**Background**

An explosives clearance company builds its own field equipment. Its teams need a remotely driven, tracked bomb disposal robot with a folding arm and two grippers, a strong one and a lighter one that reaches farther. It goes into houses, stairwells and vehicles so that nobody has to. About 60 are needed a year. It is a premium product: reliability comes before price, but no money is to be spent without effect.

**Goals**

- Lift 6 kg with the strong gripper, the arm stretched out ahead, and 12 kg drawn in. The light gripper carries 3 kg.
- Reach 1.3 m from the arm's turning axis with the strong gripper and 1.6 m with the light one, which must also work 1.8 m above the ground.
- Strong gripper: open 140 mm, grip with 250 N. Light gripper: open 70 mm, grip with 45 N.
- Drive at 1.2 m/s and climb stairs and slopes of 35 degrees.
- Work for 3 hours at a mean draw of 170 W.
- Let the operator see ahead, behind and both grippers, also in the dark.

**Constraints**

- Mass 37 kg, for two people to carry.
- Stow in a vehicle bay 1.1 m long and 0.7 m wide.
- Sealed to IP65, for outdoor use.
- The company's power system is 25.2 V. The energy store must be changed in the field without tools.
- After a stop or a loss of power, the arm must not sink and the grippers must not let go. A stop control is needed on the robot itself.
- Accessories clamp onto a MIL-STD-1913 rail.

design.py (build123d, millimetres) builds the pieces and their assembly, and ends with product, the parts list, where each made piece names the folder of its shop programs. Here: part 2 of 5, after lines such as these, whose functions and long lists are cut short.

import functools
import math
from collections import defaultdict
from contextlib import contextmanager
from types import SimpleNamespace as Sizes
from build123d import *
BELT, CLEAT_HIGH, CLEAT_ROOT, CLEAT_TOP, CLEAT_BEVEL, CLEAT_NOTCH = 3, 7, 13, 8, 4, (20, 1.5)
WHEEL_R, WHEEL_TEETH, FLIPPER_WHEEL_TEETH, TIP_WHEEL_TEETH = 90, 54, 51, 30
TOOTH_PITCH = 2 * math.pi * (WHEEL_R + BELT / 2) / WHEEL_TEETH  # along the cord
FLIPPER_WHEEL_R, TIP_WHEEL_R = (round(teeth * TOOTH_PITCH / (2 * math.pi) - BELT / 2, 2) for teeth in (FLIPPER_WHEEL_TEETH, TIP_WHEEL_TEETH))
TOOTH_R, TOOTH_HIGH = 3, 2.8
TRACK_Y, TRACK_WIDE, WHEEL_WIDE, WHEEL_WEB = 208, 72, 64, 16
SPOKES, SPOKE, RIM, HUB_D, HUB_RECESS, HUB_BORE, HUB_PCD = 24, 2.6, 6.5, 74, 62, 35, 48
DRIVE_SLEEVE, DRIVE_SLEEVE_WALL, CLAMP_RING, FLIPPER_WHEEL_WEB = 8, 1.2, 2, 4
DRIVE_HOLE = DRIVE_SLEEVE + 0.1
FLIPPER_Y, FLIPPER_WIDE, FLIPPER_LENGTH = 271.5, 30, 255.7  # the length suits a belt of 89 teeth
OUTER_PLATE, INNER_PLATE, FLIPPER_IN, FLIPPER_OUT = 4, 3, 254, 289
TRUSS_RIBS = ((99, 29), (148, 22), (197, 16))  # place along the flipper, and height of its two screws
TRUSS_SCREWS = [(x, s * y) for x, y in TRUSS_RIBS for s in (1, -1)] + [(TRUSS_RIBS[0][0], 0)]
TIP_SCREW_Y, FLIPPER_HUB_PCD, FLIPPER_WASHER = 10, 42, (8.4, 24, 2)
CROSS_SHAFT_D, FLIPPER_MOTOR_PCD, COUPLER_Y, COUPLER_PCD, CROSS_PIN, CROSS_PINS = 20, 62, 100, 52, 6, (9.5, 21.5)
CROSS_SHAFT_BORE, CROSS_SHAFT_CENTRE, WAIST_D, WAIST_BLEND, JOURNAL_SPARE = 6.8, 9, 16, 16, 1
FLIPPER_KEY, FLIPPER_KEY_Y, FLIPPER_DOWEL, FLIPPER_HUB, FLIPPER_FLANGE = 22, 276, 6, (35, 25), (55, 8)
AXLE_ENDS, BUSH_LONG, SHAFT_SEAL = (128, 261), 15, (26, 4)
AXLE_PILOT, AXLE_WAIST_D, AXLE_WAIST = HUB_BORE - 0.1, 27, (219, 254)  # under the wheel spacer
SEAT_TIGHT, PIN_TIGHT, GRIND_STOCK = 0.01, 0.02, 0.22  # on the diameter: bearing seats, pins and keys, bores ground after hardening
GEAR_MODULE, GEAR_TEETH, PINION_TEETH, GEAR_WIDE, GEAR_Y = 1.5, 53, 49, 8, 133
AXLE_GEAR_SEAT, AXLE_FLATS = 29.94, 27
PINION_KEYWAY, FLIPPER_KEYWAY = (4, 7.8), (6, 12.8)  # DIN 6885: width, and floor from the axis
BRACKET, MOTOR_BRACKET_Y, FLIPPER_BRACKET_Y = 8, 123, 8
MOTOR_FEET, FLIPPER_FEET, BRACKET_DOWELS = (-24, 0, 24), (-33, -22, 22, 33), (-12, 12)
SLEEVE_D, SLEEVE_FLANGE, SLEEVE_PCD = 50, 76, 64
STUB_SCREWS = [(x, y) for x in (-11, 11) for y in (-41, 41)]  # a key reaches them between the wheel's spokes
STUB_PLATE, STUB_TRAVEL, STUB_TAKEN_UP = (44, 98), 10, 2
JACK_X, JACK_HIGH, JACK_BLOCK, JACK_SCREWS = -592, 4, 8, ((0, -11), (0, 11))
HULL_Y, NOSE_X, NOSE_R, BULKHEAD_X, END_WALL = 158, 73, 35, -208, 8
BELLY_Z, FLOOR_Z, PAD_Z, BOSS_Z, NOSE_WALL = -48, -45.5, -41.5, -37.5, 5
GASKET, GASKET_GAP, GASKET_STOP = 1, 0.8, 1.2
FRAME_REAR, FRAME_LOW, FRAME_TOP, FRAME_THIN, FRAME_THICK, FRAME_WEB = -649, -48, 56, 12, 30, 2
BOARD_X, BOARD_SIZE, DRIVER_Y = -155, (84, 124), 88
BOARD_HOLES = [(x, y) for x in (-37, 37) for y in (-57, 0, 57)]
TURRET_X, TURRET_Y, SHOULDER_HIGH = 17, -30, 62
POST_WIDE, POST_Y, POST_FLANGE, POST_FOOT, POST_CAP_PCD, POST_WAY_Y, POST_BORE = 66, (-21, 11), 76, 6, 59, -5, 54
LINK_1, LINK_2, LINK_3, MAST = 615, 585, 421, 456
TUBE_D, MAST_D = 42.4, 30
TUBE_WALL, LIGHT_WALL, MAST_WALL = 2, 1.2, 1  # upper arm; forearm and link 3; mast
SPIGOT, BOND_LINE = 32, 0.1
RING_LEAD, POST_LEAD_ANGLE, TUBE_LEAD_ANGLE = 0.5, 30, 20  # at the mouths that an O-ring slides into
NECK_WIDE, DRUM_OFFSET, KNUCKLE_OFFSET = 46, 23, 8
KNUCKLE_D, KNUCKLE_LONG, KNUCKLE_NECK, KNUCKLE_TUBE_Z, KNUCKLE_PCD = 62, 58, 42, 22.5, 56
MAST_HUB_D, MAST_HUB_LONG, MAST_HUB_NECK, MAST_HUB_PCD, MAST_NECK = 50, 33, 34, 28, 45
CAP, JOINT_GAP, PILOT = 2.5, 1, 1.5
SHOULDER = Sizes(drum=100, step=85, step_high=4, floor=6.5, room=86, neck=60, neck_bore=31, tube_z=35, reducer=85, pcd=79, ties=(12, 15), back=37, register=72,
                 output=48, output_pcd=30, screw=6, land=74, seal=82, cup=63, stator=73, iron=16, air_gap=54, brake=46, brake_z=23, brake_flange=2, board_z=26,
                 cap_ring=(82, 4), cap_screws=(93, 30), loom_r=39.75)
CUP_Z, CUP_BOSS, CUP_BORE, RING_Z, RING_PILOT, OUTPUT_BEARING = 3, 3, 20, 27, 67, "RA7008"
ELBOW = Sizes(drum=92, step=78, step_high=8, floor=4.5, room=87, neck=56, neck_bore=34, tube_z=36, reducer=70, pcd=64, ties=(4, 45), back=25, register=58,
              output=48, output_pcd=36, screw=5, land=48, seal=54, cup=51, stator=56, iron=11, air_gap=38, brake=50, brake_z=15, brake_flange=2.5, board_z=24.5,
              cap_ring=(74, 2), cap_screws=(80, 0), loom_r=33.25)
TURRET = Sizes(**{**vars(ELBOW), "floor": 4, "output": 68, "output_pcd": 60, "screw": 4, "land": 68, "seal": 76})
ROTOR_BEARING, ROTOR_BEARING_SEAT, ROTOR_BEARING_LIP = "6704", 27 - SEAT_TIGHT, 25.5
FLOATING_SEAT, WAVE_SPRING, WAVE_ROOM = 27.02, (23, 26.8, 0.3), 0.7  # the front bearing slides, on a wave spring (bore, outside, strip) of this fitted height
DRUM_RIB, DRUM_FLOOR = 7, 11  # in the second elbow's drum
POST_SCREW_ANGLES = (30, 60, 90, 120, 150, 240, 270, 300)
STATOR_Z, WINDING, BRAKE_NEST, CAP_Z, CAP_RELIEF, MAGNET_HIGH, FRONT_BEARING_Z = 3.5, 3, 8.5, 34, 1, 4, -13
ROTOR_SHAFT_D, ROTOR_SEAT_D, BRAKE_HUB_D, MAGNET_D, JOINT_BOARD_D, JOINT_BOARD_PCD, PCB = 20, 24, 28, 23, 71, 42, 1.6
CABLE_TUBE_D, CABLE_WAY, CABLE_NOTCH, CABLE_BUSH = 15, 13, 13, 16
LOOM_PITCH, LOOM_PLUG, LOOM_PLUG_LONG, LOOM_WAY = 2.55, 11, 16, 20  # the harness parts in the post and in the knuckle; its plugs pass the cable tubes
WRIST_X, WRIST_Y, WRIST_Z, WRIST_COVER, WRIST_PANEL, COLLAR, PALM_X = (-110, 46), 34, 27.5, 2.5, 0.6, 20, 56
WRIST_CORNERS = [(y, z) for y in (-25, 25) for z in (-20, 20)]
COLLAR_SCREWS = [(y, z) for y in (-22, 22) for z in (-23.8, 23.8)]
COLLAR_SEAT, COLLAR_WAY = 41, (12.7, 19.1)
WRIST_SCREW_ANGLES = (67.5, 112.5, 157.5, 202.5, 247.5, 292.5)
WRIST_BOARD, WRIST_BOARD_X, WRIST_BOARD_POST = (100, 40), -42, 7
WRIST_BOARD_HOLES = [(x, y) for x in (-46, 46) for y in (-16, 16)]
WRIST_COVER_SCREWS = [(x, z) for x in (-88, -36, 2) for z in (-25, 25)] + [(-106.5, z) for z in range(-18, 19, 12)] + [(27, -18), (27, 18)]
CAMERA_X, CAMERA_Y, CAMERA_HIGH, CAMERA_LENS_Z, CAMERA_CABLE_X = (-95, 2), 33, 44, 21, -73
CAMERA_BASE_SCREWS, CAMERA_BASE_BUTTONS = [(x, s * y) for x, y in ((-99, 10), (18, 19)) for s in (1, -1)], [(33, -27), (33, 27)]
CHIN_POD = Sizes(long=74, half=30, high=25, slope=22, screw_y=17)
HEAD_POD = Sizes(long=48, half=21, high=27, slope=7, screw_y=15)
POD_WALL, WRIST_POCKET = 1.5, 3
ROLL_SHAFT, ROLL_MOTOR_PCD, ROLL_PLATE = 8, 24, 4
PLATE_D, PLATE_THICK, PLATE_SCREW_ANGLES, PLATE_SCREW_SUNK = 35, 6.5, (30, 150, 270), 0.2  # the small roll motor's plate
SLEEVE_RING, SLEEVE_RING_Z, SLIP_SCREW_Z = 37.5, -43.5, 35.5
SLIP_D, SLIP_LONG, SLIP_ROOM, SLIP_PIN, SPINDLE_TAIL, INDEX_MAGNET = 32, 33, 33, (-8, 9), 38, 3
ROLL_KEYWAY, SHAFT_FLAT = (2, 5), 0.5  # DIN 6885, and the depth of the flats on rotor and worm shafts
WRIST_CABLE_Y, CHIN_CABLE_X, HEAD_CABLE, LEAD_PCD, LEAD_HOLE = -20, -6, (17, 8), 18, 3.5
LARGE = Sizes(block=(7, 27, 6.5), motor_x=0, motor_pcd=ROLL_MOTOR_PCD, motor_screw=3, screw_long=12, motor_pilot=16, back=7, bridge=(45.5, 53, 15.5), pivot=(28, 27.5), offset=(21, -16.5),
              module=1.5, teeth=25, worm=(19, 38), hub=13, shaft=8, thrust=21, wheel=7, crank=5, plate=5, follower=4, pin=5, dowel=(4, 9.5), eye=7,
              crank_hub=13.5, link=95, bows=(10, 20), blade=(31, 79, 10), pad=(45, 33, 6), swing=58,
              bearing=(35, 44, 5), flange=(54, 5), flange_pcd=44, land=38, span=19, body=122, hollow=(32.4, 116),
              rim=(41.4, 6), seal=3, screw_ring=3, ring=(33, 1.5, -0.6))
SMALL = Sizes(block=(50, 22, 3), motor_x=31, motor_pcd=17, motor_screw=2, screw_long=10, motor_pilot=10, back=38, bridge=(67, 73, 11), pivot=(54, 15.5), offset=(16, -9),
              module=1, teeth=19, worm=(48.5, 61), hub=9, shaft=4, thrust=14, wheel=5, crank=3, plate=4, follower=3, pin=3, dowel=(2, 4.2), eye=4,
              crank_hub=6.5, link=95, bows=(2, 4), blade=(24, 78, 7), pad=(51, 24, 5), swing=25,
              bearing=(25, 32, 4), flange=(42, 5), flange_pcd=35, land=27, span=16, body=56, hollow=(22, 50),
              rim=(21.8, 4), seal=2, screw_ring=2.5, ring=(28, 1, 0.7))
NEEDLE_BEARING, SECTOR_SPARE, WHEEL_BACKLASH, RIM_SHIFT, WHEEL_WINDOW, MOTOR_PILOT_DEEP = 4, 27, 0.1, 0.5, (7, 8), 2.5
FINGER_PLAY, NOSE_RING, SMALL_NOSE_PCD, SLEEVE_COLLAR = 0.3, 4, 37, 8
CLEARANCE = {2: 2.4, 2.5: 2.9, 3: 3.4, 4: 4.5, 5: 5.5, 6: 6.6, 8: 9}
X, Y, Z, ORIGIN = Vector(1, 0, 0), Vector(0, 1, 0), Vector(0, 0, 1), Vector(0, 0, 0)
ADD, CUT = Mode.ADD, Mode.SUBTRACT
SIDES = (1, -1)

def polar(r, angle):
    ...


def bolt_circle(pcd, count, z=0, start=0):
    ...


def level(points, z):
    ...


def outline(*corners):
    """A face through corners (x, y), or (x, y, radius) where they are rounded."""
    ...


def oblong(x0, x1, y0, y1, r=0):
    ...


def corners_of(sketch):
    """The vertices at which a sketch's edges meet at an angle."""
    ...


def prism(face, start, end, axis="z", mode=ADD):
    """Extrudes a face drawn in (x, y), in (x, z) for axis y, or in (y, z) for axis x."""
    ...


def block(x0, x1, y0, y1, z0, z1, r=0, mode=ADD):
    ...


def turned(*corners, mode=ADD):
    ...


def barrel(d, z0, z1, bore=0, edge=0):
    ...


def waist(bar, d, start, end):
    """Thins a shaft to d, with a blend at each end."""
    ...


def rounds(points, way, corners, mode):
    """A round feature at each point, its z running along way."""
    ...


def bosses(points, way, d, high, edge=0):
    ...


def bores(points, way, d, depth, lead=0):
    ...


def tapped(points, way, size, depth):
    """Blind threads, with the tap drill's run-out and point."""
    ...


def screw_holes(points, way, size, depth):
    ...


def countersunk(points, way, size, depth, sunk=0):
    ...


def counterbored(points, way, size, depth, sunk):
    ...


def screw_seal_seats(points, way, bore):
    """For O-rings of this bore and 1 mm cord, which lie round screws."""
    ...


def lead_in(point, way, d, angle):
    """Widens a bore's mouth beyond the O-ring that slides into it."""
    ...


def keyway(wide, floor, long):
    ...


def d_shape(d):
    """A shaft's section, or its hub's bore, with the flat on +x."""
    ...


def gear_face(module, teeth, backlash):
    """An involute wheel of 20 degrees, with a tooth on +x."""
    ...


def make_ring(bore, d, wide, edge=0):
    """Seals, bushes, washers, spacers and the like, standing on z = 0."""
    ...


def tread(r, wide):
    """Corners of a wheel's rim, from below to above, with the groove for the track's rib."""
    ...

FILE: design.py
def cut_wheel(r, wide, hub_d, spokes, sweep, spoke=SPOKE):
    """Cuts the tooth gaps, and the windows between spokes that curve through sweep degrees."""
    inner, outer = hub_d / 2, r - RIM
    path = Edge.make_three_point_arc(polar(inner - 3, 0), polar((inner + outer) / 2, 0.4 * sweep), polar(outer + 3, sweep))
    with BuildSketch() as between:
        Circle(outer)
        Circle(inner, mode=CUT)
        for angle in (0, 360 / spokes):
            SlotArc(path.rotate(Axis.Z, angle), spoke, mode=CUT)
    window = between.faces().sort_by(SortBy.AREA)[0]
    with BuildSketch() as gaps:
        with PolarLocations(0, spokes):
            add(window.fillet_2d(3.2, corners_of(window)))
        with PolarLocations(r + TOOTH_R - TOOTH_HIGH, round(2 * math.pi * (r + BELT / 2) / TOOTH_PITCH), 180):
            Circle(TOOTH_R + 0.3)
    prism(gaps.sketch, -wide / 2, wide / 2, mode=CUT)


def main_wheel_blank():
    """Dished on its inner side"""
    half, web = WHEEL_WIDE / 2, WHEEL_WEB / 2
    return [(HUB_BORE, -web, 0.5), (2 * (WHEEL_R - RIM), -web), (2 * (WHEEL_R - RIM), -half), *tread(WHEEL_R, WHEEL_WIDE), (HUB_RECESS, half, 1), (HUB_RECESS, web), (HUB_BORE, web, 0.5)]


def flipper_wheel_blank():
    half = FLIPPER_WIDE / 2
    return [(HUB_BORE, -half, 0.5), *tread(FLIPPER_WHEEL_R, FLIPPER_WIDE), (HUB_RECESS, half, 1), (HUB_RECESS, FLIPPER_WHEEL_WEB - half), (HUB_BORE, FLIPPER_WHEEL_WEB - half)]


def tip_wheel_blank():
    half, seat = FLIPPER_WIDE / 2, 41.92  # two 6806 bearings, which hold the wheel by the ring between them
    return [(39, 7 - half), (seat, 7 - half), (seat, -half, 0.5), *tread(TIP_WHEEL_R, FLIPPER_WIDE), (seat, half, 0.5), (seat, half - 7), (39, half - 7)]


def make_main_wheel():
    with BuildPart() as wheel:
        turned(*main_wheel_blank())
        cut_wheel(WHEEL_R, WHEEL_WIDE, HUB_D, SPOKES, 26)
        bores(bolt_circle(HUB_PCD, 6, WHEEL_WEB / 2), -Z, DRIVE_HOLE, WHEEL_WEB)
    return wheel.part


def make_flipper_wheel():
    half = FLIPPER_WIDE / 2
    with BuildPart() as wheel:
        turned(*flipper_wheel_blank())
        cut_wheel(FLIPPER_WHEEL_R, FLIPPER_WIDE, HUB_D, SPOKES, 26)
        bores(bolt_circle(HUB_PCD, 6, -half, 180 / WHEEL_TEETH), Z, DRIVE_HOLE, FLIPPER_WHEEL_WEB)
    return wheel.part


def make_tip_wheel():
    with BuildPart() as wheel:
        turned(*tip_wheel_blank())
        cut_wheel(TIP_WHEEL_R, FLIPPER_WIDE, 52, 6, 10, 4)
    return wheel.part


def make_tip_axle():
    long = FLIPPER_OUT - FLIPPER_IN
    with BuildPart() as axle:
        barrel(30, 0, long, 12, 0.5)
        for z, way in ((0, Z), (long, -Z)):
            tapped([(0, s * TIP_SCREW_Y, z) for s in SIDES], way, 4, 10.5)
    return axle.part


SPACER_LONG = FLIPPER_Y - FLIPPER_WIDE / 2 - TRACK_Y - WHEEL_WEB / 2
FRONT_STACK = WHEEL_WEB + SPACER_LONG + FLIPPER_WHEEL_WEB


def make_wheel_spacer():
    """Lies between the front wheel and the flipper's wheel; the inner flipper plate rides on it."""
    with BuildPart() as spacer:
        turned((HUB_BORE + 0.1, 0, 0.5), (60, 0, 0.5), (60, SPACER_LONG, 0.5), (HUB_BORE + 0.1, SPACER_LONG, 0.5))
        bores(bolt_circle(HUB_PCD, 12), Z, DRIVE_SLEEVE + 0.5, SPACER_LONG)  # every second one only lightens it
    return spacer.part


def make_drive_sleeve(long):
    """The wheel screws clamp six of these to the hub, metal on metal, and they drive the plastic wheels as pins"""
    return make_ring(DRIVE_SLEEVE - 2 * DRIVE_SLEEVE_WALL, DRIVE_SLEEVE, long)


def make_front_drive_sleeve():
    """It reaches out to the flipper's wheel, whose torque bends it. Its screw is tightened to 5 N m."""
    return make_drive_sleeve(FRONT_STACK)


def make_rear_drive_sleeve():
    return make_drive_sleeve(WHEEL_WEB)


def make_wheel_clamp_ring():
    with BuildPart() as ring:
        barrel(HUB_RECESS - 1, 0, CLAMP_RING, 38.5)
        screw_holes(bolt_circle(HUB_PCD, 6), Z, 5, CLAMP_RING)
    return ring.part


def make_axle_sleeve():
    """Seats two 6806 bearings and the shaft seal of a front axle"""
    face, seat = HULL_Y + FRAME_THIN, 42 - SEAT_TIGHT
    with BuildPart() as sleeve:
        turned((seat, 148, 0.5), (SLEEVE_D - 0.04, 148, 1), (SLEEVE_D - 0.04, face - 4), (SLEEVE_FLANGE, face - 4), (SLEEVE_FLANGE, face), (SLEEVE_D, face),
               (SLEEVE_D, 190.5, 0.5), (seat, 190.5, 0.5), (seat, 177), (39, 177), (39, 155), (seat, 155))
        countersunk(bolt_circle(SLEEVE_PCD, 6, face), -Z, 4, 4)
    return sleeve.part


def make_drive_axle(finished=True):
    """The hollow front axle, through which the flippers' cross shaft runs"""
    seat, (inner, outer), (seal_d, seal_wide), gear = TRACK_Y - WHEEL_WEB / 2, AXLE_ENDS, SHAFT_SEAL, AXLE_GEAR_SEAT
    bush = outer - seal_wide - BUSH_LONG
    with BuildPart() as axle:
        turned((23, inner, 0.5), (gear, inner, 0.5), (gear, GEAR_Y - 1.6), (28.6, GEAR_Y - 1.6), (28.6, GEAR_Y), (gear, GEAR_Y), (gear, 147.5), (30, 148), (30, 184), (35, 184, 0.6),
               (35, seat - 8), (60, seat - 8, 0.5), (60, seat, 0.5), (AXLE_PILOT, seat), (AXLE_PILOT, outer, 1),
               (seal_d, outer, 0.5), (seal_d, outer - seal_wide), (23, outer - seal_wide, 0.3), (23, bush), (21, bush), (21, inner + BUSH_LONG), (23, inner + BUSH_LONG))
        if finished:
            waist(AXLE_PILOT, AXLE_WAIST_D, *AXLE_WAIST)
        for s in SIDES:  # two flats drive it
            block(s * AXLE_FLATS / 2, s * 16, -10, 10, inner, 148, mode=CUT)
        bores(bolt_circle(HUB_PCD, 6, seat), -Z, 5, 8)
    return axle.part


def axle_gear_blank():
    bore, tip = AXLE_FLATS - 0.5, GEAR_MODULE * (GEAR_TEETH + 2) + 0.02
    return [(bore, 0), (tip, 0), (tip, GEAR_WIDE), (36, GEAR_WIDE), (36, 15), (bore, 15, 2.2)]


def axle_gear_bore():
    return (Face(Wire.make_circle(AXLE_GEAR_SEAT / 2 + 0.04)) & oblong(-AXLE_FLATS / 2 - 0.03, AXLE_FLATS / 2 + 0.03, -20, 20)).face()


def motor_pinion_blank(stock=0):
    bore, tip = 12.02 - stock, GEAR_MODULE * (PINION_TEETH + 2) + 0.02
    return [(bore, 0, 0.5 + stock / 2), (tip, 0), (tip, GEAR_WIDE), (24, GEAR_WIDE), (24, 18), (bore, 18)]


def cut_gear_windows(hub_d, teeth):
    """Leaves five spokes, and a rim of 1.3 tooth heights."""
    with BuildSketch() as windows:
        Circle(GEAR_MODULE * (teeth / 2 - 4.2))
        Circle(hub_d / 2 + 0.5, mode=CUT)
        add([Rot(0, 0, 72 * k) * oblong(0, 50, -2.5, 2.5) for k in range(5)], mode=CUT)
        fillet(corners_of(windows.sketch_local), 3.5)
    prism(windows.sketch, 0, GEAR_WIDE, mode=CUT)


def make_axle_gear(finished=True):
    with BuildPart() as gear:
        turned(*axle_gear_blank())
        cut_gear_windows(36, GEAR_TEETH)
        if finished:
            prism(gear_face(GEAR_MODULE, GEAR_TEETH, 0.1), -1, 20, mode=Mode.INTERSECT)
            prism(axle_gear_bore(), 0, 15, mode=CUT)
    return gear.part


def make_motor_pinion(finished=True):
    with BuildPart() as pinion:
        turned(*motor_pinion_blank(0 if finished else GRIND_STOCK))
        cut_gear_windows(24, PINION_TEETH)
        bores([(0, 12, 14)], -Y, 4, 8)
        if finished:
            prism(gear_face(GEAR_MODULE, PINION_TEETH, 0.1), -1, 20, mode=Mode.INTERSECT)
            keyway(*PINION_KEYWAY, 18)
    return pinion.part


def make_bracket(r, pilot, pcd, count, feet):
    """Stands on a pad of the front housing and carries a gearmotor by its face."""
    with BuildPart() as bracket:
        prism(outline((-r, PAD_Z), (r, PAD_Z), (r, r, r - 1), (-r, r, r - 1)), 0, BRACKET)
        bores([ORIGIN], Z, pilot, BRACKET, 0.5)
        counterbored(bolt_circle(pcd, count, BRACKET, 180 / count), -Z, 4, BRACKET, 4)
        tapped([(x, PAD_Z, BRACKET / 2) for x in feet], Y, 4, 7)
        bores([(x, PAD_Z, BRACKET / 2) for x in BRACKET_DOWELS], Y, 4.1, 4.5)
    return bracket.part


def make_motor_bracket():
    return make_bracket(31, 32.04, 42, 4, MOTOR_FEET)


def make_flipper_bracket():
    return make_bracket(38, FLIPPER_MOTOR.pilot[0] + 0.04, FLIPPER_MOTOR_PCD, 12, FLIPPER_FEET)


def rear_stub_blank():
    return [(0, 0), (STUB_PLATE[1], 0, 0.5), (STUB_PLATE[1], 5, 0.5), (19, 5), (19, 10), (15, 10), (15, 47, 0.5), (0, 47)]


def make_rear_stub():
    """The rear axle."""
    with BuildPart() as stub:
        turned(*rear_stub_blank())
        block(-STUB_PLATE[0] / 2, STUB_PLATE[0] / 2, -STUB_PLATE[1], STUB_PLATE[1], 0, 47, mode=Mode.INTERSECT)
        with BuildSketch() as slots:
            with Locations(*STUB_SCREWS):
                SlotCenterToCenter(STUB_TRAVEL, CLEARANCE[5])
        prism(slots.sketch, 0, 5, mode=CUT)
        tapped([(0, 0, 47)], -Z, 6, 12)
    return stub.part


def make_jack_block():
    """Its screw pushes the rear stub back to tension the track, and then backs it against shocks"""
    with BuildPart() as jack:
        block(-5, 5, -17, 17, 0, JACK_BLOCK, 2)
        screw_holes(level(JACK_SCREWS, 0), Z, 4, JACK_BLOCK)
        bores([(5, 0, JACK_HIGH)], -X, 4, 10)
    return jack.part


def make_idler_hub():
    """Carries a rear wheel on two 6902 bearings."""
    seat = 28 - SEAT_TIGHT
    with BuildPart() as hub:
        turned((seat, 10, 0.5), (35, 10, 0.5), (35, 22), (60, 22, 0.5), (60, 30, 0.5), (HUB_BORE - 0.1, 30), (HUB_BORE - 0.1, 47, 0.5), (seat, 47, 0.5),
               (seat, 40), (25, 40), (25, 17), (seat, 17))
        bores(bolt_circle(HUB_PCD, 6, 22), Z, 5, 8)
    return hub.part


def make_hub_washer():
    with BuildPart() as washer:
        turned((6.6, 0), (19, 0), (19, 12), (27, 12), (27, 22, 2), (12, 22), (12, 16), (6.6, 16))
    return washer.part


def cross_shaft_waists():
    """The stretches between the bushes and the coupler, from end to end of their blends."""
    inner, outer = AXLE_ENDS
    near, far = inner + BUSH_LONG, outer - SHAFT_SEAL[1] - BUSH_LONG
    return [(start + JOURNAL_SPARE, end - JOURNAL_SPARE) for start, end in ((-far, -near), (-inner, COUPLER_Y), (near, far))]


def make_cross_shaft(finished=True):
    """Turns both flippers together; either end bears the clutch's whole torque. The bar is quenched and tempered to 1000 MPa or more, and sizes hold after plating.
    It keeps its full diameter at pins, keys, bushes and seals."""
    key = (FLIPPER_KEYWAY[0] - PIN_TIGHT) / 2
    with BuildPart() as shaft:
        barrel(CROSS_SHAFT_D, -FLIPPER_OUT, FLIPPER_OUT, CROSS_SHAFT_BORE if finished else 0, 0.5)
        if finished:
            for ends in cross_shaft_waists():
                waist(CROSS_SHAFT_D, WAIST_D, *ends)
        for s in SIDES:
            tapped([(0, 0, s * FLIPPER_OUT)], -s * Z, 8, 14)
            if finished:  # a 60 degree centre
                rounds([(0, 0, s * FLIPPER_OUT)], -s * Z, [(0, 0), (CROSS_SHAFT_CENTRE, 0), (0, polar(CROSS_SHAFT_CENTRE, 60)[1])], CUT)
            for depth in ((6.5, 11), (-11, -6.5)):
                prism(oblong(-key, key, s * FLIPPER_KEY_Y - FLIPPER_KEY / 2, s * FLIPPER_KEY_Y + FLIPPER_KEY / 2, key - 0.01), *depth, "x", CUT)
        bores([(-11, 0, COUPLER_Y + z) for z in CROSS_PINS], X, CROSS_PIN - PIN_TIGHT, 22)
    return shaft.part


def make_shaft_coupler():
    """Pinned to the cross shaft. Its screws into the flipper actuator are tightened last, once the shaft has centred it"""
    with BuildPart() as coupler:
        turned((CROSS_SHAFT_D + 0.04, 0, 0.5), (61, 0, 0.5), (61, 5, 0.5), (32, 5), (32, 27, 0.5), (CROSS_SHAFT_D + 0.04, 27, 0.5))
        screw_holes(bolt_circle(COUPLER_PCD, 12, 0, 15), Z, 4, 5)
        bores([(-17, 0, z) for z in CROSS_PINS], X, CROSS_PIN + 0.02, 34)
    return coupler.part


def flipper_keyways():
    wide, floor = FLIPPER_KEYWAY
    return oblong(-floor, floor, -wide / 2, wide / 2)


def make_flipper_hub():
    """Its flange takes a flipper's whole torque, up to the clutch's 180 N m, by four screws and four fitted dowels"""
    (d, long), (flange, thick), bore = FLIPPER_HUB, FLIPPER_FLANGE, CROSS_SHAFT_D + 0.04
    with BuildPart() as hub:
        turned((bore, 0, 0.5), (d, 0, 0.5), (d, long - thick), (flange, long - thick, 0.5), (flange, long, 0.5), (bore, long))
        prism(flipper_keyways(), 0, long, mode=CUT)
        bores(bolt_circle(FLIPPER_HUB_PCD, 4, long, 45), -Z, 6, thick)
        bores(bolt_circle(FLIPPER_HUB_PCD, 4, long), -Z, FLIPPER_DOWEL - PIN_TIGHT, thick)
    return hub.part


def make_flipper_plate(outer):
    """The tapered plate, countersunk from above."""
    half, thick = [(281, 23, 10), (185, 23, 80), (18, 49, 12), (-36, 30, 30)], OUTER_PLATE if outer else INNER_PLATE
    with BuildPart() as plate:
        with BuildSketch():
            add(outline(*half, *[(x, -y, r) for x, y, r in half[::-1]]))
            with Locations(*[(FLIPPER_LENGTH, s * TIP_SCREW_Y) for s in SIDES]):
                SlotCenterToCenter(16, CLEARANCE[4], mode=CUT)
        extrude(amount=thick)
        countersunk(level(TRUSS_SCREWS, thick), -Z, 3, thick)
        if outer:
            screw_holes([ORIGIN], Z, 8, thick)
            screw_holes(bolt_circle(FLIPPER_HUB_PCD, 4, 0, 45), Z, 6, thick)
            bores(bolt_circle(FLIPPER_HUB_PCD, 4), Z, FLIPPER_DOWEL + 0.02, thick)  # for flush dowels, reamed with the hub
        else:
            bores([ORIGIN], Z, 60.5, thick)
    return plate.part


def make_outer_flipper_plate():
    return make_flipper_plate(True)


def make_inner_flipper_plate():
    return make_flipper_plate(False)


def make_flipper_truss():
    """The ladder between a flipper's plates."""
    wide, (first, _, last) = FLIPPER_OUT - FLIPPER_IN, TRUSS_RIBS
    with BuildPart() as truss:
        prism(outline((first[0] - 3, -35), (last[0] + 3, -21), (last[0] + 3, 21), (first[0] - 3, 35)), 0, wide)
        for (x0, _), (x1, y) in zip(TRUSS_RIBS, TRUSS_RIBS[1:]):
            block(x0 + 10, x1 - 10, -y, y, 0, wide, 6.5, CUT)
            prism(oblong(x0 + 3, x1 - 3, 2.5, wide - 2.5, 6.5), -36, 36, "y", CUT)
        for z, way in ((0, Z), (wide, -Z)):
            tapped(level(TRUSS_SCREWS, z), way, 3, 8)
    return truss.part


# ---------------------------------------------------------------- arm

SPIGOT_D, LIGHT_SPIGOT_D, MAST_SPIGOT_D = (d - 2 * (wall + BOND_LINE) for d, wall in ((TUBE_D, TUBE_WALL), (TUBE_D, LIGHT_WALL), (MAST_D, MAST_WALL)))

def make_turret_post():
    """The round-topped post on its flange. The shoulder's reducer is bolted to its far face."""
    (near, far), r = POST_Y, POST_WIDE / 2
    on_axis = lambda points, y: [(x, y, SHOULDER_HIGH + z) for x, z, _ in points]
    with BuildPart() as post:
        with BuildSketch() as arch:
            add(oblong(-r, r, POST_FOOT, SHOULDER_HIGH))
            with Locations((0, SHOULDER_HIGH)):
                Circle(r)
        prism(arch.sketch, near, far, "y")
        turned((POST_FLANGE, 0), (90, 0), (90, 100), (POST_FLANGE, 100), mode=CUT)
        barrel(POST_FLANGE, 0, POST_FOOT)
        for s in SIDES:  # shallow pockets
            prism(oblong(s * 3, s * 27, POST_FOOT + 3, 27, 3.5), near, near + 4, "y", CUT)
            prism(oblong(near + 8, far - 6, POST_FOOT + 3, 40, 3.5), s * (r - 3), s * r, "x", CUT)
        bores([(0, near, SHOULDER_HIGH)], Y, POST_BORE, 25)
        lead_in((0, near, SHOULDER_HIGH), Y, POST_BORE, POST_LEAD_ANGLE)
        bores([(0, far, SHOULDER_HIGH)], -Y, SHOULDER.output + 0.04, PILOT, 0.4)
        bores([(0, far, SHOULDER_HIGH)], -Y, CABLE_BUSH, 8)
        screw_holes(on_axis(bolt_circle(SHOULDER.output_pcd, 8, 0, 22.5), far), -Y, SHOULDER.screw, 8)
        tapped(on_axis(bolt_circle(POST_CAP_PCD, 8, 0, 22.5), near), Y, 2, 5)
        bores([ORIGIN], Z, TURRET.output + 0.04, PILOT, 0.4)
        bores([(0, POST_WAY_Y, 0)], Z, LOOM_WAY, SHOULDER_HIGH - 20)  # cable way
        screw_holes([(*polar(TURRET.output_pcd / 2, a), 0) for a in POST_SCREW_ANGLES], Z, TURRET.screw, POST_FOOT)
    return post.part


def make_post_cap():
    with BuildPart() as cap:
        turned((0, 0), (48, 0), (48, -5), (53.9, -5, 0.5), (53.9, -3), (51.7, -3), (51.7, -1), (53.9, -1), (53.9, 0), (65, 0), (65, CAP, 0.4), (0, CAP))
        countersunk(bolt_circle(POST_CAP_PCD, 8, CAP, 22.5), -Z, 2, CAP)
    return cap.part


def teardrop(d, end, offset, wide=NECK_WIDE):
    """A drum's outline with the neck that leaves it along x, offset toward -y."""
    with BuildSketch() as shape:
        Circle(d / 2)
        add(oblong(0, end, -offset - wide / 2, wide / 2 - offset))
        fillet([v for v in corners_of(shape.sketch_local) if 1 < v.X < end - 0.1], 6.2)
    return shape.sketch


def add_spigot(neck, y, z, tube_d, spigot_d, bore, depth):
    """The collar that a tube butts on at x = neck, the spigot that it is bonded to, and the cable way through both."""
    bosses([(neck - 4, y, z)], X, tube_d, 4)
    bosses([(neck, y, z)], X, spigot_d, SPIGOT, 1)
    bores([(neck + SPIGOT, y, z)], -X, bore, depth)
    bores([(neck + SPIGOT / 2, y, z - tube_d / 2)], Z, 4, tube_d)


def cap_screws(j, z, count=6):
    return bolt_circle(j.cap_screws[0], count, z, j.cap_screws[1])


def tie_screws(j, z):
    """The long screws through brake and motor carrier."""
    return bolt_circle(j.pcd, j.ties[0], z, j.ties[1])


def cut_cable_notch(j, start, end):
    block(j.stator / 2 - 2, j.reducer, -CABLE_NOTCH / 2, CABLE_NOTCH / 2, start, end, mode=CUT)


def drum_dowels(j, z, turn=0):
    return bolt_circle((j.seal + j.reducer) / 2, 2, z, 75 - turn)


def cap_seat(j):
    """Corners of a drum's mouth, with the seat of the cap's O-ring."""
    top = j.back + CAP_Z
    return [(j.room, top - 2), (j.room + 2.2, top - 2), (j.room + 2.2, top), (0, top)]


def make_shoulder_drum():
    """Houses the shoulder, and the first elbow. The gear's ring is screwed to the shelf from the cap's side; the output bearing goes in from the other."""
    j, (_, outside, wide, _) = SHOULDER, BEARINGS[OUTPUT_BEARING]
    top, seat = j.back + CAP_Z, outside - SEAT_TIGHT
    with BuildPart() as drum:
        prism(teardrop(j.drum, j.neck - 4, DRUM_OFFSET), j.floor, top)
        add_spigot(j.neck, -DRUM_OFFSET, j.tube_z, TUBE_D, SPIGOT_D, j.neck_bore, SPIGOT + 15)
        bores([(j.neck, -DRUM_OFFSET, j.back + CABLE_WAY / 2)], -X, CABLE_WAY, j.neck - 28)
        turned((0, j.floor), (seat + 1, j.floor), (seat, j.floor + 0.5), (seat, j.floor + wide), (80.5, j.floor + wide), (80.5, j.floor + wide + 3.2),
               (RING_PILOT + 0.03, j.floor + wide + 3.2), (RING_PILOT + 0.03, RING_Z), (j.room, RING_Z), *cap_seat(j), mode=CUT)
        tapped(tie_screws(j, RING_Z), -Z, 3, 7.5)
        tapped(cap_screws(j, j.floor, 12), Z, 2.5, 6.5)
        tapped(cap_screws(j, top), -Z, 2.5, 7)
    return drum.part


def make_bearing_cover():
    """The stepped ring on that drum's output side: it clamps the output bearing and carries the lip seal."""
    j = SHOULDER
    with BuildPart() as cover:
        turned((j.seal, 0, 0.4), (j.step, 0, 0.5), (j.step, j.step_high), (j.drum, j.step_high), (j.drum, j.floor), (j.seal, j.floor))
        countersunk(cap_screws(j, j.step_high, 12), Z, 2.5, j.floor)
    return cover.part


def make_output_flange():
    """Reaches over the flexspline's cup to carry the output bearing"""
    j, (bore, _, wide, _), face = SHOULDER, BEARINGS[OUTPUT_BEARING], -JOINT_GAP - PILOT
    clip = j.floor + wide
    with BuildPart() as flange:
        turned((CUP_BORE - 0.03, face), (j.output, face, 0.4), (j.output, -0.5), (j.land, -0.5, 0.4), (j.land, j.floor), (bore, j.floor), (bore, clip), (bore - 1.6, clip), (bore - 1.6, clip + 1.6),
               (bore, clip + 1.6), (bore, clip + 2.8, 0.3), (j.cup + 2, clip + 2.8), (j.cup + 2, CUP_Z), (CUP_BORE - 0.03, CUP_Z, 0.3))
        screw_holes(bolt_circle(j.output_pcd, 8, face, 22.5), Z, j.screw, CUP_Z - face)
    return flange.part


def make_cup_clamp():
    """The joint's eight screws draw it against the flexspline's boss. Its stem centres the cup, and the rotor shaft's front bearing slides in its mouth"""
    face, bearing, bore = CUP_Z + CUP_BOSS, SHOULDER.back + FRONT_BEARING_Z, CABLE_TUBE_D + 0.1
    top, floor = bearing + 3.5, bearing - WAVE_ROOM
    with BuildPart() as clamp:
        turned((bore, -2, 0.4), (CUP_BORE, -2, 0.4), (CUP_BORE, face), (40, face, 0.5), (40, top, 0.5), (FLOATING_SEAT, top, 0.3), (FLOATING_SEAT, floor), (bore, floor))
        tapped(bolt_circle(SHOULDER.output_pcd, 8, face, 22.5), Z, SHOULDER.screw, 13)
    return clamp.part


def make_elbow_drum():
    """Houses the second elbow. Its drive goes in from the cap's side and is screwed to the floor. The thin wall has a rib under each of the cap's screws"""
    j = ELBOW
    top = j.back + CAP_Z
    rib_top = top - j.cap_ring[1]
    with BuildPart() as drum:
        turned((0, 0), (j.step, 0, 0.5), (j.step, j.step_high), (0, j.step_high))
        prism(teardrop(j.drum, j.neck - 4, DRUM_OFFSET), j.step_high, top)
        add_spigot(j.neck, -DRUM_OFFSET, j.tube_z, TUBE_D, LIGHT_SPIGOT_D, j.neck_bore, j.neck + SPIGOT - 26)
        turned((0, 0), (j.seal + 1, 0), (j.seal, 0.5), (j.seal, j.floor), (j.reducer + 0.04, j.floor), (j.reducer + 0.04, rib_top), *cap_seat(j)[1:], mode=CUT)
        with BuildSketch() as room:
            Circle(j.room / 2)
            with PolarLocations((j.cap_screws[0] + DRUM_RIB) / 2, 6, j.cap_screws[1]):
                SlotCenterToCenter(DRUM_RIB, DRUM_RIB, mode=CUT)
            offset(amount=-6.2)
            offset(amount=6.2)
        prism(room.sketch, DRUM_FLOOR, rib_top, mode=CUT)
        countersunk(bolt_circle(j.pcd, 12), Z, 3, j.floor)
        bores(drum_dowels(j, 0), Z, 4 - PIN_TIGHT, j.floor)
        tapped(cap_screws(j, rib_top), -Z, 2.5, 7)
        screw_seal_seats(cap_screws(j, rib_top), -Z, 2.5)
    return drum.part


def make_cap(j):
    bore, high = j.cap_ring
    with BuildPart() as cap:
        prism(teardrop(j.drum, j.neck - 4, DRUM_OFFSET), 0, CAP)
        turned((bore, 0), (bore, -high), (j.room - 0.1, -high, 0.5), (j.room - 0.1, 0))
        bores([ORIGIN], Z, bore, CAP_RELIEF)  # room for the loom
        countersunk(cap_screws(j, CAP), -Z, 2.5, CAP + high)
    return cap.part


def make_shoulder_cap():
    return make_cap(SHOULDER)


def make_elbow_cap():
    return make_cap(ELBOW)


def carrier_blank(j):
    return [(ROTOR_BEARING_SEAT, -PILOT, 0.3), (j.register - 0.03, -PILOT, 0.4), (j.register - 0.03, 0), (j.reducer - 0.4, 0), (j.reducer - 0.4, j.brake_z), (j.stator + 0.06, j.brake_z, 0.4),
            (j.stator + 0.06, STATOR_Z), (ROTOR_BEARING_LIP, STATOR_Z), (ROTOR_BEARING_LIP, 2.5), (ROTOR_BEARING_SEAT, 2.5)]


def make_motor_carrier(j):
    """Holds the stator and the rotor shaft's locating bearing on the reducer's back face, z = 0. The groove in its floor clears the windings"""
    with BuildPart() as carrier:
        turned(*carrier_blank(j))
        turned((32, STATOR_Z - WINDING), (j.stator - 4, STATOR_Z - WINDING), (j.stator - 4, STATOR_Z), (32, STATOR_Z), mode=CUT)
        screw_holes(tie_screws(j, 0), Z, 3, j.brake_z)
        cut_cable_notch(j, STATOR_Z, j.brake_z)
    return carrier.part


def make_shoulder_carrier():
    return make_motor_carrier(SHOULDER)


def make_elbow_carrier():
    return make_motor_carrier(ELBOW)


def make_rotor_shaft():
    """Carries the rotor in all four large joints, and on its flats the wave generator and the brake's hub"""
    d, seat, bore = ROTOR_SHAFT_D, ROTOR_SEAT_D - 0.05, CABLE_TUBE_D + 1
    with BuildPart() as shaft:
        turned((bore, FRONT_BEARING_Z), (d, FRONT_BEARING_Z, 0.4), (d, 2.5), (d + 2, 2.5), (d + 2, 4), (26, 4), (26, 4.8), (seat, 4.8), (seat, 14.5, 0.4), (d + 2, 14.5), (d + 2, 16), (d, 16), (d, 23, 0.4), (bore, 23))
        for ends in ((FRONT_BEARING_Z, -PILOT), (16, 23)):
            block(d / 2 - SHAFT_FLAT, d, -d, d, *ends, mode=CUT)
    return shaft.part


def make_cable_tube(j):
    """Turns with the output: shields the harness from the rotor shaft, leads it out over a soft mouth, and carries the encoder's ring"""
    with BuildPart() as tube:
        barrel(CABLE_TUBE_D, -j.back - 2 if j is SHOULDER else -23, j.board_z + MAGNET_HIGH, CABLE_WAY)
    return tube.part


def make_joint_board():
    with BuildPart() as board:
        with BuildSketch():
            Circle(JOINT_BOARD_D / 2)
            Circle(MAGNET_D / 2 + 0.5, mode=CUT)
            add(oblong(28, 40, -30, 30), mode=CUT)  # the harness passes this flat
        extrude(amount=PCB)
        bores(bolt_circle(JOINT_BOARD_PCD, 3, 0, 60), Z, 2.7, PCB)
    return board.part


def make_flat_board(size, holes):
    with BuildPart() as board:
        block(-size[0] / 2, size[0] / 2, -size[1] / 2, size[1] / 2, 0, PCB)
        bores(level(holes, 0), Z, 3.2, PCB)
    return board.part


def make_power_board():
    return make_flat_board(BOARD_SIZE, BOARD_HOLES)


def make_wrist_board():
    return make_flat_board(WRIST_BOARD, WRIST_BOARD_HOLES)


def make_knuckle():
    """The root of link 2: bolted to the first elbow's output at z = 0, with the mast's actuator in its far end."""
    with BuildPart() as knuckle:
        barrel(KNUCKLE_D, 0, KNUCKLE_LONG)
        prism(teardrop(KNUCKLE_D, KNUCKLE_NECK - 4, -KNUCKLE_OFFSET), 0, 2 * KNUCKLE_TUBE_Z)
        add_spigot(KNUCKLE_NECK, KNUCKLE_OFFSET, KNUCKLE_TUBE_Z, TUBE_D, LIGHT_SPIGOT_D, ELBOW.neck_bore, SPIGOT + 2)
        bores([(KNUCKLE_NECK, KNUCKLE_OFFSET, KNUCKLE_TUBE_Z)], -X, LOOM_WAY, KNUCKLE_NECK - 10)
        bores([(0, 0, KNUCKLE_LONG)], -Z, 50.1, KNUCKLE_LONG - 7.5, 0.5)
        bores([ORIGIN], Z, SHOULDER.output + 0.04, PILOT, 0.4)
        bores([ORIGIN], Z, CABLE_BUSH, 8)
        screw_holes(bolt_circle(SHOULDER.output_pcd, 8, 0, 22.5), Z, SHOULDER.screw, 8)
        tapped(bolt_circle(KNUCKLE_PCD, 6, KNUCKLE_LONG), -Z, 3, 8.5)
    return knuckle.part


def make_tube(long, d=TUBE_D, wall=TUBE_WALL, screws=(SPIGOT / 2, SPIGOT / 2)):
    """A link's tube, along x from 0, with a screw hole over each spigot."""
    with BuildPart() as tube:
        with BuildSketch(Plane.YZ):
            Circle(d / 2)
            Circle(d / 2 - wall, mode=CUT)
        extrude(amount=long)
        screw_holes([(x, 0, 0) for x in (screws[0], long - screws[1])], Y, 4, d)
    return tube.part


UPPER_TUBE = LINK_1 - 2 * SHOULDER.neck
FORE_TUBE = LINK_2 - KNUCKLE_NECK - ELBOW.neck
WRIST_TUBE = LINK_3 + WRIST_X[0] - COLLAR - 10 - SLEEVE_COLLAR
MAST_TUBE = MAST - MAST_HUB_NECK - MAST_NECK


def make_upper_arm_tube():
    return make_tube(UPPER_TUBE)


def make_forearm_tube():
    return make_tube(FORE_TUBE, wall=LIGHT_WALL)


def make_wrist_tube():
    """The small wrist's O-ring slides in at x = 0. The two screw holes that it passes are deburred inside."""
    with BuildPart() as tube:
        add(make_tube(WRIST_TUBE, wall=LIGHT_WALL, screws=WRIST_TUBE_SCREWS))
        screw_holes([(WRIST_TUBE_SCREWS[0], 0, 0)], -Z, 4, TUBE_D)  # the sleeve's second screw
        lead_in(ORIGIN, X, TUBE_D - 2 * LIGHT_WALL, TUBE_LEAD_ANGLE)
    return tube.part


def make_mast_tube():
    return make_tube(MAST_TUBE, MAST_D, MAST_WALL)


def make_mast_hub():
    with BuildPart() as hub:
        prism(teardrop(MAST_HUB_D, MAST_HUB_NECK - 4, 0, MAST_HUB_LONG), 0, MAST_HUB_LONG)
        add_spigot(MAST_HUB_NECK, 0, MAST_HUB_LONG / 2, MAST_D, MAST_SPIGOT_D, 22, SPIGOT + 10)
        bores([(MAST_HUB_NECK, 0, MAST_HUB_LONG / 2)], -X, 11, MAST_HUB_NECK)
        bores([ORIGIN], Z, 36.04, PILOT, 0.4)
        bores([ORIGIN], Z, 20, MAST_HUB_LONG - 10)
        bores([(0, 0, MAST_HUB_LONG)], -Z, MAST_HUB_D - 7, 7.5, 0.5)
        screw_holes(bolt_circle(MAST_HUB_PCD, 4, 0, 45), Z, 3, MAST_HUB_LONG)
    return hub.part


def make_mast_neck():
    """Holds the pan actuator at the mast's end, z = 0."""
    end = -MAST_NECK - SPIGOT
    with BuildPart() as neck:
        turned((22.1, end), (MAST_SPIGOT_D, end, 0.5), (MAST_SPIGOT_D, -MAST_NECK), (34, -MAST_NECK, 1), (34, 0, 1), (10.4, 0), (10.4, -3), (22.1, -3))
        countersunk(bolt_circle(17, 3), -Z, 2, 3)
        bores([(0, 0, -MAST_NECK - SPIGOT / 2)], X, 4, 15)
    return neck.part


HEAD_SCREWS = [(x, y) for x in (-13, 13) for y in (-13, 13)]


def make_mast_head():
    with BuildPart() as head:
        block(-17, 17, -17, 17, 0, 41, 4)
        block(-13, 13, -13, 13, 10, 41, 7.5, CUT)
        bores([ORIGIN], Z, 10.02, 10, 0.4)
        bores([(17, 0, 5)], -X, 4, 14)
        bores([(0, -17, 27)], Y, 12, 6)
        tapped(level(HEAD_SCREWS, 41), -Z, 2, 5)
    return head.part


def make_mast_head_lid():
    with BuildPart() as lid:
        block(-17, 17, -17, 17, 0, CAP, 4)
        countersunk(level(HEAD_SCREWS, CAP), -Z, 2, CAP)
    return lid.part


# ---------------------------------------------------------------- wrists

def roll_motor_z(g):
    """Where the roll motor's face lies behind the palm."""
    return -g.body - SPINDLE_TAIL - 3 - ROLL_PLATE


def index_z(g):
    """Where a spindle carries the magnet that its index switch finds once a turn."""
    return 3 - g.body


ROLL_FACE = WRIST_X[0] - PALM_X - roll_motor_z(LARGE)  # of the large roll motor, in the collar
WRIST_TUBE_SCREWS = (18, 42)  # from each end of the tube, clear of slip ring and gearbox
WRIST_SCREWS = [(x, WRIST_Y - 8, z) for x, z in (polar(ELBOW.output_pcd / 2, a) for a in WRIST_SCREW_ANGLES)]


def wrist_room(end=20):
    return oblong(WRIST_X[0] + 7, end, 5 - WRIST_Z, WRIST_Z - 5, 6.5)


def make_wrist_housing():
    """The box at link 3's pivot, open toward -y. Its far wall is bolted to the second elbow's output."""
    (rear, front), near = WRIST_X, WRIST_COVER + GASKET_GAP - WRIST_Y
    with BuildPart() as housing:
        block(rear, front, near, WRIST_Y, -WRIST_Z, WRIST_Z)
        prism(wrist_room(), near, WRIST_Y - 8, "y", CUT)
        prism(wrist_room(-30), near, WRIST_Y - 2.5, "y", CUT)
        bores([(front, 0, 0)], -X, LARGE.bearing[1] - SEAT_TIGHT, 24, 0.5)
        bores([(front, 0, 0)], -X, 41.5, 33)
        bores([(rear, 0, 0)], X, COLLAR_SEAT, 14)
        bores([(rear, 0, 0)], X, COLLAR_SEAT + 2.3, 2)  # O-ring seat
        bores([(0, WRIST_Y, 0)], -Y, ELBOW.output + 0.04, PILOT, 0.4)
        bores([(0, WRIST_Y, 0)], -Y, 20, 8)
        screw_holes(WRIST_SCREWS, Y, ELBOW.screw, 8)
        tapped([(x, near, z) for x, z in WRIST_COVER_SCREWS], Y, 2.5, 6.5)
        tapped([(front, y, z) for y, z in WRIST_CORNERS], -X, 3, 7.5)
        tapped([(rear, y, z) for y, z in COLLAR_SCREWS], X, 4, 7.5)
        bores(level(CAMERA_BASE_SCREWS, WRIST_Z), -Z, 2.5, 9)
        tapped(level(CAMERA_BASE_BUTTONS, WRIST_Z), -Z, 2.5, 6.5)
        block(rear + 16, 13, -12, WRIST_Y - 4, WRIST_Z - WRIST_POCKET, WRIST_Z, 5.5, CUT)  # pockets under the camera's base, in the underside and behind the nose
        block(rear + 12, front - CHIN_POD.long - 3, -20, WRIST_Y - 4, -WRIST_Z, WRIST_POCKET - WRIST_Z, 5.5, CUT)
        prism(oblong(24.5, 31.5, -14, 14, 3.2), front - 19, front, "x", CUT)
        bores([(CAMERA_CABLE_X, WRIST_CABLE_Y, WRIST_Z)], -Z, 9, 5)
        bores([(CHIN_CABLE_X, WRIST_CABLE_Y, -WRIST_Z)], Z, 9, 5)
        tapped([(front - 5, s * CHIN_POD.screw_y, -WRIST_Z) for s in SIDES], Z, 2.5, 6)
    return housing.part


def make_wrist_gasket():
    with BuildPart() as gasket:
        block(*WRIST_X, -WRIST_Z, WRIST_Z, 0, GASKET, 1)
        prism(wrist_room(), 0, GASKET, mode=CUT)
        bores(level(WRIST_COVER_SCREWS, 0), Z, 2.6, GASKET)
    return gasket.part


def make_wrist_cover():
    """The side plate of the wrist housing, with its sunk panels and the two slanting ribs between them. The wrist board stands on its bosses."""
    posts = [(WRIST_BOARD_X + x, y) for x, y in WRIST_BOARD_HOLES]
    with BuildPart() as cover:
        block(*WRIST_X, -WRIST_Z, WRIST_Z, 0, WRIST_COVER, 1)
        for panel in (((-100, -20), (-52, -20), (-100, 5)), ((-100, 20), (-100, 9), (-44, -20), (16, -20), (16, -9), (-40, 20)), ((16, 20), (-32, 20), (16, -5))):
            prism(outline(*[(*corner, 3.5) for corner in panel]), WRIST_COVER - WRIST_PANEL, WRIST_COVER, mode=CUT)
        block(33, 41, -20, 20, WRIST_COVER - WRIST_PANEL, WRIST_COVER, 3.5, CUT)
        bosses(level(posts, 0), -Z, 6.5, WRIST_BOARD_POST)
        bores(level(posts, -WRIST_BOARD_POST), Z, 3, WRIST_BOARD_POST + WRIST_COVER)
        countersunk(level(WRIST_COVER_SCREWS, WRIST_COVER), -Z, 2.5, WRIST_COVER)
    return cover.part


def cut_motor_wall(face, thick=ROLL_PLATE):
    """The holes for a roll motor's pilot and screws, and for the slip ring's pin."""
    at = lambda points: [face.from_local_coords(p) for p in points]
    bores([face.origin], face.z_dir, 16.04, thick)
    screw_holes(at(bolt_circle(ROLL_MOTOR_PCD, 2)), face.z_dir, 3, thick)
    bores(at([(*SLIP_PIN, 0)]), face.z_dir, 2.2, thick)


def make_wrist_collar():
    """Joins the wrist housing, at x = 0, to link 3's tube. The large wrist's roll motor lies in its spigot."""
    screw, start = COLLAR + WRIST_TUBE_SCREWS[1], ROLL_FACE - ROLL_PLATE
    end = screw + 5
    with BuildPart() as collar:
        prism(oblong(-WRIST_Y, WRIST_Y, -WRIST_Z, WRIST_Z, 2), 0, 8, "x")
        prism(oblong(-WRIST_Y, WRIST_Y, -19, 19, 4), 8, COLLAR - 4, "x")
        bosses([(8, 0, 0)], X, TUBE_D, COLLAR - 8)
        bosses([ORIGIN], -X, COLLAR_SEAT - 0.04, 4, 0.4)
        bosses([(COLLAR, 0, 0)], X, LIGHT_SPIGOT_D, end - COLLAR)
        bores([(end, 0, 0)], -X, 32.4, end - ROLL_FACE)
        bores([(-4, 0, 0)], X, 38, start + 4)
        cut_motor_wall(Plane((ROLL_FACE, 0, 0), -Y, -X))
        bores([(screw, 0, 0)], -Y, 4, TUBE_D)
        for s in SIDES:  # the leads to the tube pass beside the gearbox
            prism(oblong(-3.2, 3.2, *sorted(s * z for z in COLLAR_WAY), 3.1), -4, COLLAR + 7, "x", CUT)
            block(COLLAR + 3, end + 5, -3.5, 3.5, *sorted((s * 14, s * 20)), 3.1, CUT)
            prism(oblong(*sorted((s * 24.5, s * 31.5)), -16, 16, 3.2), 0, COLLAR - 6.5, "x", CUT)  # lightens it
        screw_holes([(0, y, z) for y, z in COLLAR_SCREWS], X, 4, 8)
    return collar.part


def plate_screw_ways():
    return [Vector(*polar(1, angle)) for angle in PLATE_SCREW_ANGLES]


def make_roll_motor_plate():
    """Carries the small wrist's roll motor on z = 0. Three screws hold it in the sleeve's end, behind the slip ring"""
    with BuildPart() as plate:
        barrel(PLATE_D - 0.06, 0, PLATE_THICK, edge=0.3)
        cut_motor_wall(Plane.XY, PLATE_THICK)
        bores(bolt_circle(ROLL_MOTOR_PCD, 2, ROLL_PLATE), Z, 6.2, PLATE_THICK)
        block(-3.2, 3.2, 14, 24, 0, PLATE_THICK, 3.1, CUT)  # cable way
        for way in plate_screw_ways():
            tapped([way * PLATE_D / 2 + Z * PLATE_THICK / 2], -way, 2.5, 5)
    return plate.part


def make_wrist_nose():
    """Holds the large wrist's bearings in, and carries their seal."""
    with BuildPart() as nose:
        block(-WRIST_Y, WRIST_Y, -WRIST_Z, WRIST_Z, 0, NOSE_RING, 2)
        bores([(0, 0, NOSE_RING)], -Z, LARGE.land + 4, NOSE_RING, 0.4)
        countersunk(level(WRIST_CORNERS, NOSE_RING), -Z, 3, NOSE_RING)
    return nose.part


def make_small_nose():
    with BuildPart() as nose:
        turned((SMALL.land + 4, 0), (TUBE_D, 0), (TUBE_D, NOSE_RING), (SMALL.land + 4, NOSE_RING, 0.3))
        countersunk(bolt_circle(SMALL_NOSE_PCD, 4, NOSE_RING, 45), -Z, 2, NOSE_RING)
    return nose.part


def make_wrist_sleeve():
    """Seats the small wrist's bearings and houses its slip ring. Two screws hold it in link 3's tube, and it draws out with all that it carries"""
    g, plate, step = SMALL, roll_motor_z(SMALL), -10 - SLEEVE_COLLAR
    bore, seat, end, d = g.bearing[1] - SEAT_TIGHT, -10 - g.span - g.bearing[2], plate - 2, LIGHT_SPIGOT_D
    groove = [(across, SLEEVE_RING_Z + z) for across, z in ((d, -1), (SLEEVE_RING + 0.1, -1), (SLEEVE_RING + 0.1, 1), (d, 1))]
    waist = [(d, plate + 10), (37, plate + 10), (37, SLEEVE_RING_Z - 5), (d, SLEEVE_RING_Z - 5)]
    with BuildPart() as sleeve:
        turned((PLATE_D, end, 0.3), (d, end, 0.5), *waist, *groove, (d, step), (TUBE_D, step), (TUBE_D, -10), (bore, -10, 0.3), (bore, seat), (30.5, seat),
               (30.5, index_z(g) + 7), (SLIP_ROOM, index_z(g) + 7), (SLIP_ROOM, plate + PLATE_THICK), (PLATE_D, plate + PLATE_THICK))
        tapped(bolt_circle(SMALL_NOSE_PCD, 4, -10, 45), -Z, 2, 5)
        for way in (-X, -Y):
            bores([(0, 0, step - WRIST_TUBE_SCREWS[0])], way, 4, 20)
        for way in plate_screw_ways():
            countersunk([way * d / 2 + Z * (plate + PLATE_THICK / 2)], -way, 2.5, 3, PLATE_SCREW_SUNK)
        bores([(0, 0, -g.body - SPINDLE_TAIL + SLIP_SCREW_Z)], -Y, 5.1, 20)  # for the key to the slip ring's set screw
        bores([(0, 0, index_z(g))], Y, 5.1, 20)  # for the index switch
        prism(oblong(-3.2, 3.2, index_z(g) - 12, index_z(g) + 3.2, 3.1), 17.3, 20, "y", CUT)
        prism(oblong(-3.2, 3.2, end - 5, index_z(g) - 5, 3.1), 14, 20, "y", CUT)  # cable way
    return sleeve.part


def make_spindle(g):
    """The hollow roll shaft round the jaw motor. The palm is bolted to z = 0."""
    (d, _, wide), (flange, thick), (hollow, deep) = g.bearing, g.flange, g.hollow
    clip, tail, (ring, cord, at) = -10 - g.span - wide, -g.body - SPINDLE_TAIL, g.ring
    if g is LARGE:  # the palm's O-ring lies in a recess, or round a pilot
        mouth = [(ring + 2 * cord + 0.2, 0), (ring + 2 * cord + 0.2, 2 * at), (hollow, 2 * at)]
    else:
        mouth = [(ring - 0.06, 0), (ring - 0.06, 2.2, 0.3), (ring - 2, 2.2), (ring - 2, -1), (hollow, -3)]
    with BuildPart() as spindle:
        turned((ROLL_SHAFT + 0.02, tail), (12, tail, 0.4), (12, -g.body), (d, -g.body, 0.5), (d, clip - 1.3), (d - 1, clip - 1.3), (d - 1, clip),
               (d, clip), (d, -10), (g.land, -10, 0.3), (g.land, -thick), (flange, -thick), (flange, 0), *mouth, (hollow, -deep), (ROLL_SHAFT + 0.02, -deep))
        bores(bolt_circle(g.flange_pcd, 4), -Z, 3, thick)
        block(0, ROLL_KEYWAY[1], -ROLL_KEYWAY[0] / 2, ROLL_KEYWAY[0] / 2, tail, -deep, mode=CUT)
        bores(bolt_circle(LEAD_PCD, 2, -g.body, 90), Z, LEAD_HOLE, g.body - deep)  # each passes seven leads to the slip ring
        bores([(d / 2, 0, index_z(g))], -X, INDEX_MAGNET + 0.1, INDEX_MAGNET + 0.2)
        if g is SMALL:  # the nose ring's screws pass these notches
            bores(bolt_circle(SMALL_NOSE_PCD + 2, 4, 0, 45), -Z, 7, thick)
    return spindle.part


def make_large_spindle():
    return make_spindle(LARGE)


def make_small_spindle():
    return make_spindle(SMALL)


def make_bearing_spacer(g):
    return make_ring(g.bearing[0] + 0.1, g.bearing[0] + 2.5, g.span - g.bearing[2])


def make_large_spacer():
    return make_bearing_spacer(LARGE)


def make_small_spacer():
    return make_bearing_spacer(SMALL)


def make_tip_spacer():
    return make_ring(30.1, 34, (FLIPPER_OUT - FLIPPER_IN - FLIPPER_WIDE) / 2)


# ---------------------------------------------------------------- grippers

def layers(g):
    """Heights above a gripper's middle plane: inside and outside of the palm's plates, and inside of the follower links."""
    inside = g.wheel + g.crank + FINGER_PLAY
    return inside, inside + g.plate, inside + g.plate + FINGER_PLAY


def make_palm(g):
    """Two plates on a block, tied by the bridge that takes the worm's thrust. x runs toward the tips."""
    (long, half, corner), (px, py), (ox, oy), (inside, outside, _) = g.block, g.pivot, g.offset, layers(g)
    wide, front = max(py + g.eye, half), g.bridge[1] + 1
    flare = [(long + 2, half, 4), (px - g.eye, wide, 4)] if wide > half else [(long, half)]
    side = [*flare, (px + g.eye, wide, 4), (front, g.bridge[2], 3)]
    with BuildPart() as palm:
        prism(oblong(-half, half, -half, half, corner), 0, long, "x")
        prism(outline((0, half), *side, *[(x, -y, *r) for x, y, *r in side[::-1]], (0, -half)), -outside, outside)
        prism(oblong(g.back, g.bridge[0], -inside, inside, 3.2), -wide, wide, "y", CUT)
        for s in SIDES:
            prism(oblong(g.back, front + 9, -inside, inside, 3.2), s * g.bridge[2], s * wide, "y", CUT)
        relief = g.thrust / 2 + 2.6  # keeps the corners off the needle bearing
        prism(oblong(g.bridge[0] - 7, g.bridge[0], -relief, relief, 3.2), -wide, wide, "y", CUT)
        bores([(front, s * g.motor_pcd / 2, 0) for s in SIDES], -X, g.motor_screw + 1.2, front - g.bridge[0])  # for the key to the motor's screws
        bores([(front, 0, 0)], -X, g.shaft + 0.1, front)
        bores([(g.motor_x, 0, 0)], X, g.motor_pilot + 0.04, MOTOR_PILOT_DEEP)
        bores([(g.motor_x + MOTOR_PILOT_DEEP, 0, 0)], X, g.shaft + 4, g.seal)  # for the shaft's lip seal
        screw_seal_seats([(g.motor_x, s * g.motor_pcd / 2, 0) for s in SIDES], X, g.screw_ring)
        if g.motor_x:  # the gearbox lies inside the block; the cameras' leads pass beside it
            bores([ORIGIN], X, 22.4, g.motor_x)
            bores([ORIGIN], X, g.ring[0], 22)
            bores([ORIGIN], X, g.ring[0] + 1.5, 2 * g.ring[2])  # O-ring seat
            bores([(*HEAD_CABLE, -half)], Z, 5.5, 2 * half)
            for s in SIDES:
                tapped([(long - 5, d * HEAD_POD.screw_y, s * half) for d in SIDES], -s * Z, 2.5, 6)
                for d in SIDES:  # lightened under the camera pods
                    block(10, g.back - 3, d * 12.5, d * 19.5, *sorted((s * 10, s * half)), 3.2, CUT)
        seat = palm_screw_seat(g)
        for y, z, _ in bolt_circle(g.flange_pcd, 4):
            start = g.back if abs(z) < 1 else long
            counterbored([(start, y, z)], -X, 3, start, start - seat)
        screw_holes([(g.back, s * g.motor_pcd / 2, 0) for s in SIDES], -X, g.motor_screw, g.back - g.motor_x)
        bores([(x, s * y, -outside) for x, y in ((px, py), (px + ox, py + oy)) for s in SIDES], Z, g.pin + 0.03, 2 * outside)
    return palm.part


def palm_screw_seat(g):
    return 25.5 if g.motor_x else 3.5


def make_large_palm():
    return make_palm(LARGE)


def make_small_palm():
    return make_palm(SMALL)


def worm_d(g):
    return 2 * g.pivot[1] - g.module * g.teeth


def worm_end(g):
    return g.bridge[0] - NEEDLE_BEARING - 0.1


def worm_blank(g):
    (start, end), hub = g.worm, g.hub
    bore, tip = g.shaft - 2 * SHAFT_FLAT, worm_d(g) + 2 * g.module
    bevel = (tip - hub) / 2  # takes the feather edges off the thread's ends
    return [(bore, g.back + 1), (hub, g.back + 1), (hub, start), (tip, start + bevel), (tip, end - bevel), (hub, end), (hub, worm_end(g)), (bore, worm_end(g))]


def worm_bore(g):
    """The worm slides on the flat of its motor's shaft, so that the grip's thrust goes into the needle bearing and not into the gearbox."""
    return d_shape(g.shaft + 0.08)


def make_worm(g):
    """A right-handed worm of one start along z, which locks itself. At the wheels' axes its groove lies on +x"""
    lead, r, (start, end) = math.pi * g.module, worm_d(g) / 2, g.worm
    root, tip, slope = r - 1.25 * g.module, r + g.module, math.tan(math.radians(20))
    half = lambda at: lead / 4 + 0.05 + (at - r) * slope
    section = Face(Wire.make_polygon([(at, 0, s * half(at)) for at, s in ((root, -1), (tip + 0.2, -1), (tip + 0.2, 1), (root, 1))]))
    turn = Solid.sweep(section, Wire([Edge.make_helix(lead, lead, r)]), is_frenet=True)
    with BuildPart() as worm:
        turned(*worm_blank(g))
        for k in range(math.floor((start - g.pivot[0]) / lead - 0.5), math.ceil((end - g.pivot[0]) / lead + 0.5)):
            add(Pos(0, 0, g.pivot[0] + k * lead) * turn, mode=CUT)
        prism(worm_bore(g), 0, g.bridge[0], mode=CUT)
    return worm.part


def make_large_worm():
    return make_worm(LARGE)


def make_small_worm():
    return make_worm(SMALL)

def lead_angle(g):
    return math.degrees(math.atan(g.module / worm_d(g)))


def worm_wheel_blank(g):
    hub = 2 * g.crank_hub - 0.4
    half = [(g.pin + 0.02, g.wheel), (hub, g.wheel), (hub, g.rim[1]), g.rim]
    return [(d, -z) for d, z in half] + half[::-1]


def throat_radius(g):
    return worm_d(g) / 2 - g.module


def throat_half(g, shift):
    """How far off a worm wheel's middle the worm's thread has curved away by this profile shift."""
    touch = (worm_d(g) + g.module) / 2
    return math.sqrt(touch ** 2 - (touch - shift * g.module) ** 2)


def wheel_gap(g, z, shift):
    """The section at z of a worm wheel's tooth gap on +x."""
    pitch_r = g.module * g.teeth / 2
    base, root, tip = pitch_r * math.cos(math.radians(20)), pitch_r + (shift - 1.25) * g.module, g.rim[0] / 2 + 0.3
    involute = lambda r: math.tan(a := math.acos(min(base / r, 1))) - a
    wide = math.pi * g.module / 2 + WHEEL_BACKLASH - 2 * shift * g.module * math.tan(math.radians(20))
    lean = z * math.tan(math.radians(lead_angle(g)))
    at = lambda r, side: (*polar(r, math.degrees((lean + side * wide / 2) / pitch_r + side * (involute(r) - involute(pitch_r)))), z)
    up, down = ([at(root + (tip - root) * k / 4, side) for k in range(5)][::-side] for side in (-1, 1))
    return Face(Wire([Edge.make_spline(up), Edge.make_line(up[-1], down[0]), Edge.make_spline(down), Edge.make_line(down[-1], up[0])]))
